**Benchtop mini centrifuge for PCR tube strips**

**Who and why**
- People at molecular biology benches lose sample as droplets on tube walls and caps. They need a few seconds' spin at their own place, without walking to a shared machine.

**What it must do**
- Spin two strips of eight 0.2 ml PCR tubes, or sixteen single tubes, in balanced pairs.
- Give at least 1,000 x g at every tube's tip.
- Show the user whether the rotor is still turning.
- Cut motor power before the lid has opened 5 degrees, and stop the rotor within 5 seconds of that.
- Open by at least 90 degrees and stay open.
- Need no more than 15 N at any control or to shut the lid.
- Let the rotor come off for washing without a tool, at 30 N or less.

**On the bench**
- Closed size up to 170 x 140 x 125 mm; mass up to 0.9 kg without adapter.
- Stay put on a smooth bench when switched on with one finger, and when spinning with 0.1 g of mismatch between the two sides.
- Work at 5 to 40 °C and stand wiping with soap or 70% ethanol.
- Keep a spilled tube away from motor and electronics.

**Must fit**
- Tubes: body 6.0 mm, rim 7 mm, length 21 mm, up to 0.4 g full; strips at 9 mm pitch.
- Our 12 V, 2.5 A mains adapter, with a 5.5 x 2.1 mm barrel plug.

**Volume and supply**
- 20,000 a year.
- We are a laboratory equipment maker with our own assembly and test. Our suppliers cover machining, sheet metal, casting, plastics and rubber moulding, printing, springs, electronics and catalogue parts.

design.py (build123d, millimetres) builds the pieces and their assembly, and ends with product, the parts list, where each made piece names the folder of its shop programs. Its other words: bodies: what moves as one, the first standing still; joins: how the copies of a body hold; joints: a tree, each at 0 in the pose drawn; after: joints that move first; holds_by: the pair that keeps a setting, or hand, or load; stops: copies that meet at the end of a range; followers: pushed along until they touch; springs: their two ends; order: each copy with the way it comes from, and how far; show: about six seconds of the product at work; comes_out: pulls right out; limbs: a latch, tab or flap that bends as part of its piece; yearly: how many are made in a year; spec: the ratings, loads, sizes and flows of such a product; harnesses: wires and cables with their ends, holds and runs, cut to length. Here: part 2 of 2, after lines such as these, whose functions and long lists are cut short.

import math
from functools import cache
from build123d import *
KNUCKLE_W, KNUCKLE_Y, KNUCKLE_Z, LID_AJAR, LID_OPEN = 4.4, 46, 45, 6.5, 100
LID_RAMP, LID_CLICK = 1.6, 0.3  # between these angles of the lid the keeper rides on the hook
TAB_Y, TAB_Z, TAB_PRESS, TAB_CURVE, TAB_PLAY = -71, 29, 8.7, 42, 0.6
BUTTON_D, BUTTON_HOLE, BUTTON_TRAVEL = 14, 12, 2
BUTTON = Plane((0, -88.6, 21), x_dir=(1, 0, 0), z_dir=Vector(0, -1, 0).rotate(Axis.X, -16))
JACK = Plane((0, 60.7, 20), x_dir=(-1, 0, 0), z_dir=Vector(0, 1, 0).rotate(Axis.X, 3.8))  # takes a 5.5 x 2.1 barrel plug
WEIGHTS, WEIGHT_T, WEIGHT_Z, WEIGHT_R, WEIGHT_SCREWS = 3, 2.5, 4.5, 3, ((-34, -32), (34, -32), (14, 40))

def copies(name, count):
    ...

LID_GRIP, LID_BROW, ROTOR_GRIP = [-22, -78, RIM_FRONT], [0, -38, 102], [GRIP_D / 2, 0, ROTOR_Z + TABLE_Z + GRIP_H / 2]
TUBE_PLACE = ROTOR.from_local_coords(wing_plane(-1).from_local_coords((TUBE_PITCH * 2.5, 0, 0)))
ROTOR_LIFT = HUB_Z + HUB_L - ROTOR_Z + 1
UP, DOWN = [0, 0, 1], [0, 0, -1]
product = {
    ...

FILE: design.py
    "order": [
        {"put": ["Housing-1"]},
        {"group": "drive", "steps": [
            {"put": ["Motor-1", "Motor shaft-1"]},
            {"group": "mount", "steps": [{"put": ["Motor plate-1"]}, {"put": copies("Isolator", 3), "from": UP, "travel": 10}]},  # squeezed through
            {"put": ["@mount"], "from": UP, "travel": 30},
            {"put": copies("Spring washer", 2), "from": UP, "travel": 30},
            {"put": copies("Motor screw", 2), "from": UP, "travel": 30},
            {"put": ["Drive hub-1"], "from": UP, "travel": 20},  # pressed home, with the shaft's tail on the anvil
            {"put": ["Motor cover-1"], "from": UP, "travel": 40},
            {"put": copies("Washer", 3), "from": DOWN, "travel": 45},
            {"put": copies("Isolator screw", 3), "from": DOWN, "travel": 55}]},
        {"put": ["@drive"], "from": UP, "travel": 50},
        {"put": copies("Cover screw", 3), "from": DOWN, "travel": 55},
        {"put": ["Release tab-1"], "path": [[0, 14, 0], [0, 0, -3.5], [0, 7, 0], [0, 0, -42]]},
        {"put": ["Tab spring-1"], "path": [[0, 15, 0], [0, 0, -45]]},  # squeezed to pass between its pegs
        {"put": ["Power switch-1", "Power button-1"], "from": BUTTON.z_dir, "travel": 25},
        {"put": ["Socket-1"], "from": JACK.z_dir, "travel": 20},
        {"put": ["Socket nut-1"], "path": [JACK.z_dir * -14, [0, 0, -25]]},
        {"group": "rotor", "steps": [{"put": ["Strip rotor-1"]}, {"put": ["Rotor grip-1"], "from": UP, "travel": 10}]},
        {"put": ["@rotor"], "from": UP, "travel": 15},
        {"put": ["Lid-1"], "path": [[0, 1.3, 0.4], [0, 0, 60]]},
        {"put": ["Hinge pin-1"], "from": [-1, 0, 0], "travel": 45}, {"put": ["Hinge pin-2"], "from": [1, 0, 0], "travel": 45},
        # The housing lies upside down from here on: plungers and springs drop into its chutes, and the base carries nothing loose
        {"put": copies("Lid plunger", 2), "from": DOWN, "travel": 40},
        {"put": copies("Lid spring", 2), "from": DOWN, "travel": 35},
        {"group": "board", "steps": [{"put": ["Circuit board-1"]}, {"put": ["Lid switch-1", "Switch pin-1"], "from": UP, "travel": 10}]},
        {"put": ["@board"], "from": DOWN, "travel": 40},
        {"put": copies("Board screw", 2), "from": DOWN, "travel": 40},
        {"group": "base", "steps": [
            {"put": ["Base-1"]}, {"put": copies("Foot", 4), "from": DOWN, "travel": 10},
            *[{"put": [weight], "from": UP, "travel": 35} for weight in copies("Weight", WEIGHTS)],
            {"put": copies("Weight washer", 3), "from": UP, "travel": 25}, {"put": copies("Weight screw", 3), "from": UP, "travel": 35}]},
        {"put": ["@base"], "from": DOWN, "travel": 40},
        {"put": copies("Case screw", 4), "from": DOWN, "travel": 45}],
    "show": [{"move": {"tab": TAB_PRESS}, "seconds": 0.3}, {"move": {"lid": LID_OPEN}, "seconds": 1.2},
             {"move": {"tab": 0, "button": BUTTON_TRAVEL}, "seconds": 0.4}, {"move": {"lid": LID_AJAR}, "seconds": 1},
             {"move": {"lid": LID_CLICK}, "seconds": 0.6}, {"move": {"lid": 0}, "seconds": 0.1}, {"move": {"spin": 2880}, "seconds": 3}],
    "spec": {
        "rpm": 6000, "rcf": 2000,
        "size": [122, 153, 112], "volts": 12, "watts": 7, "range_c": [5, 40], "meets": ["water", "ethanol"], "wetted": [],
        "mates": [["Strip rotor-1", "tube 0.2 hole"], ["Strip rotor-1", "pitch 9"]],  # plain holes: the tubes hang by their rims
        "loads": [{"joint": "tab", "newtons": 50}],  # a finger's full push
        "acts": [
            {"act": "plug in", "mate": "barrel plug 5.5 x 2.1", "at": JACK.origin, "hold": "Housing-1", "by": ["Socket-1"], "curve": [[0, 0], [3, 8], [9, 6]], "source": "usual"},
            {"act": "press release tab", "joint": "tab", "from": 0, "to": TAB_PRESS, "grip": "Release tab-1", "at": [0, TAB_Y - 15, TAB_Z + 11], "hold": "Housing-1",
             "by": ["Tab spring-1"], "curve": [[0, 6], [4.5, 6.3], [5, 6], [TAB_PRESS, 6.5]], "source": "worked"},
            {"act": "swing lid open", "joint": "lid", "from": LID_AJAR, "to": LID_OPEN, "after": {"tab": TAB_PRESS}, "grip": "Lid-1", "at": LID_GRIP, "hold": "Housing-1",
             "by": copies("Lid spring", 2), "curve": [[LID_AJAR, 0.3], [10, 0.3], [65, 0], [LID_OPEN, -0.3]], "source": "worked"},
            {"act": "pull rotor off", "joint": "rotor", "from": 0, "to": ROTOR_LIFT, "grip": "Rotor grip-1", "at": ROTOR_GRIP, "hold": "Housing-1",
             "by": [["Strip rotor-1", "Drive hub-1"]], "curve": [[0, 7], [0.4, 18], [0.9, 2.5], [3, 0.1], [ROTOR_LIFT, 0.1]], "source": "worked"},
            {"act": "click rotor on", "joint": "rotor", "from": ROTOR_LIFT, "to": 0, "grip": "Rotor grip-1", "at": ROTOR_GRIP, "hold": "Housing-1",
             "by": [["Strip rotor-1", "Drive hub-1"]], "curve": [[ROTOR_LIFT, -0.1], [2.8, 0], [1.1, 8], [0.5, 2.5], [0, -3]], "source": "worked"},
            {"act": "tube into hole", "mate": "tube 0.2", "at": TUBE_PLACE, "hold": "Strip rotor-1", "by": ["Strip rotor-1"], "curve": [[0, 0], [20, 0.03]], "source": "worked"},
            {"act": "key press", "joint": "button", "from": 0, "to": BUTTON_TRAVEL, "grip": "Power button-1", "at": BUTTON.offset(1.8).origin, "hold": "Housing-1",
             "by": ["Power switch-1"], "curve": [[0, 1.5], [1.6, 4], [BUTTON_TRAVEL, 3.5]], "source": "switch's rating"},
            {"act": "shut lid to the click", "joint": "lid", "from": LID_OPEN, "to": 0, "grip": "Lid-1", "at": LID_BROW, "hold": "Housing-1",
             "by": [*copies("Lid spring", 2), "Tab spring-1", ["Lid-1", "Release tab-1"]],
             "curve": [[LID_OPEN, 0.3], [65, 0], [LID_AJAR, -0.4], [6, 0.4],
                       [1.7, 1.2], [LID_RAMP, 6.8], [LID_CLICK, 7.6], [0.2, 1.3], [0, 1.3]], "source": "worked"},
            {"act": "tube from hole", "mate": "tube 0.2", "at": TUBE_PLACE, "hold": "Strip rotor-1", "by": ["Strip rotor-1"], "curve": [[0, 0.03], [20, 0.03]], "source": "worked"}]},
}
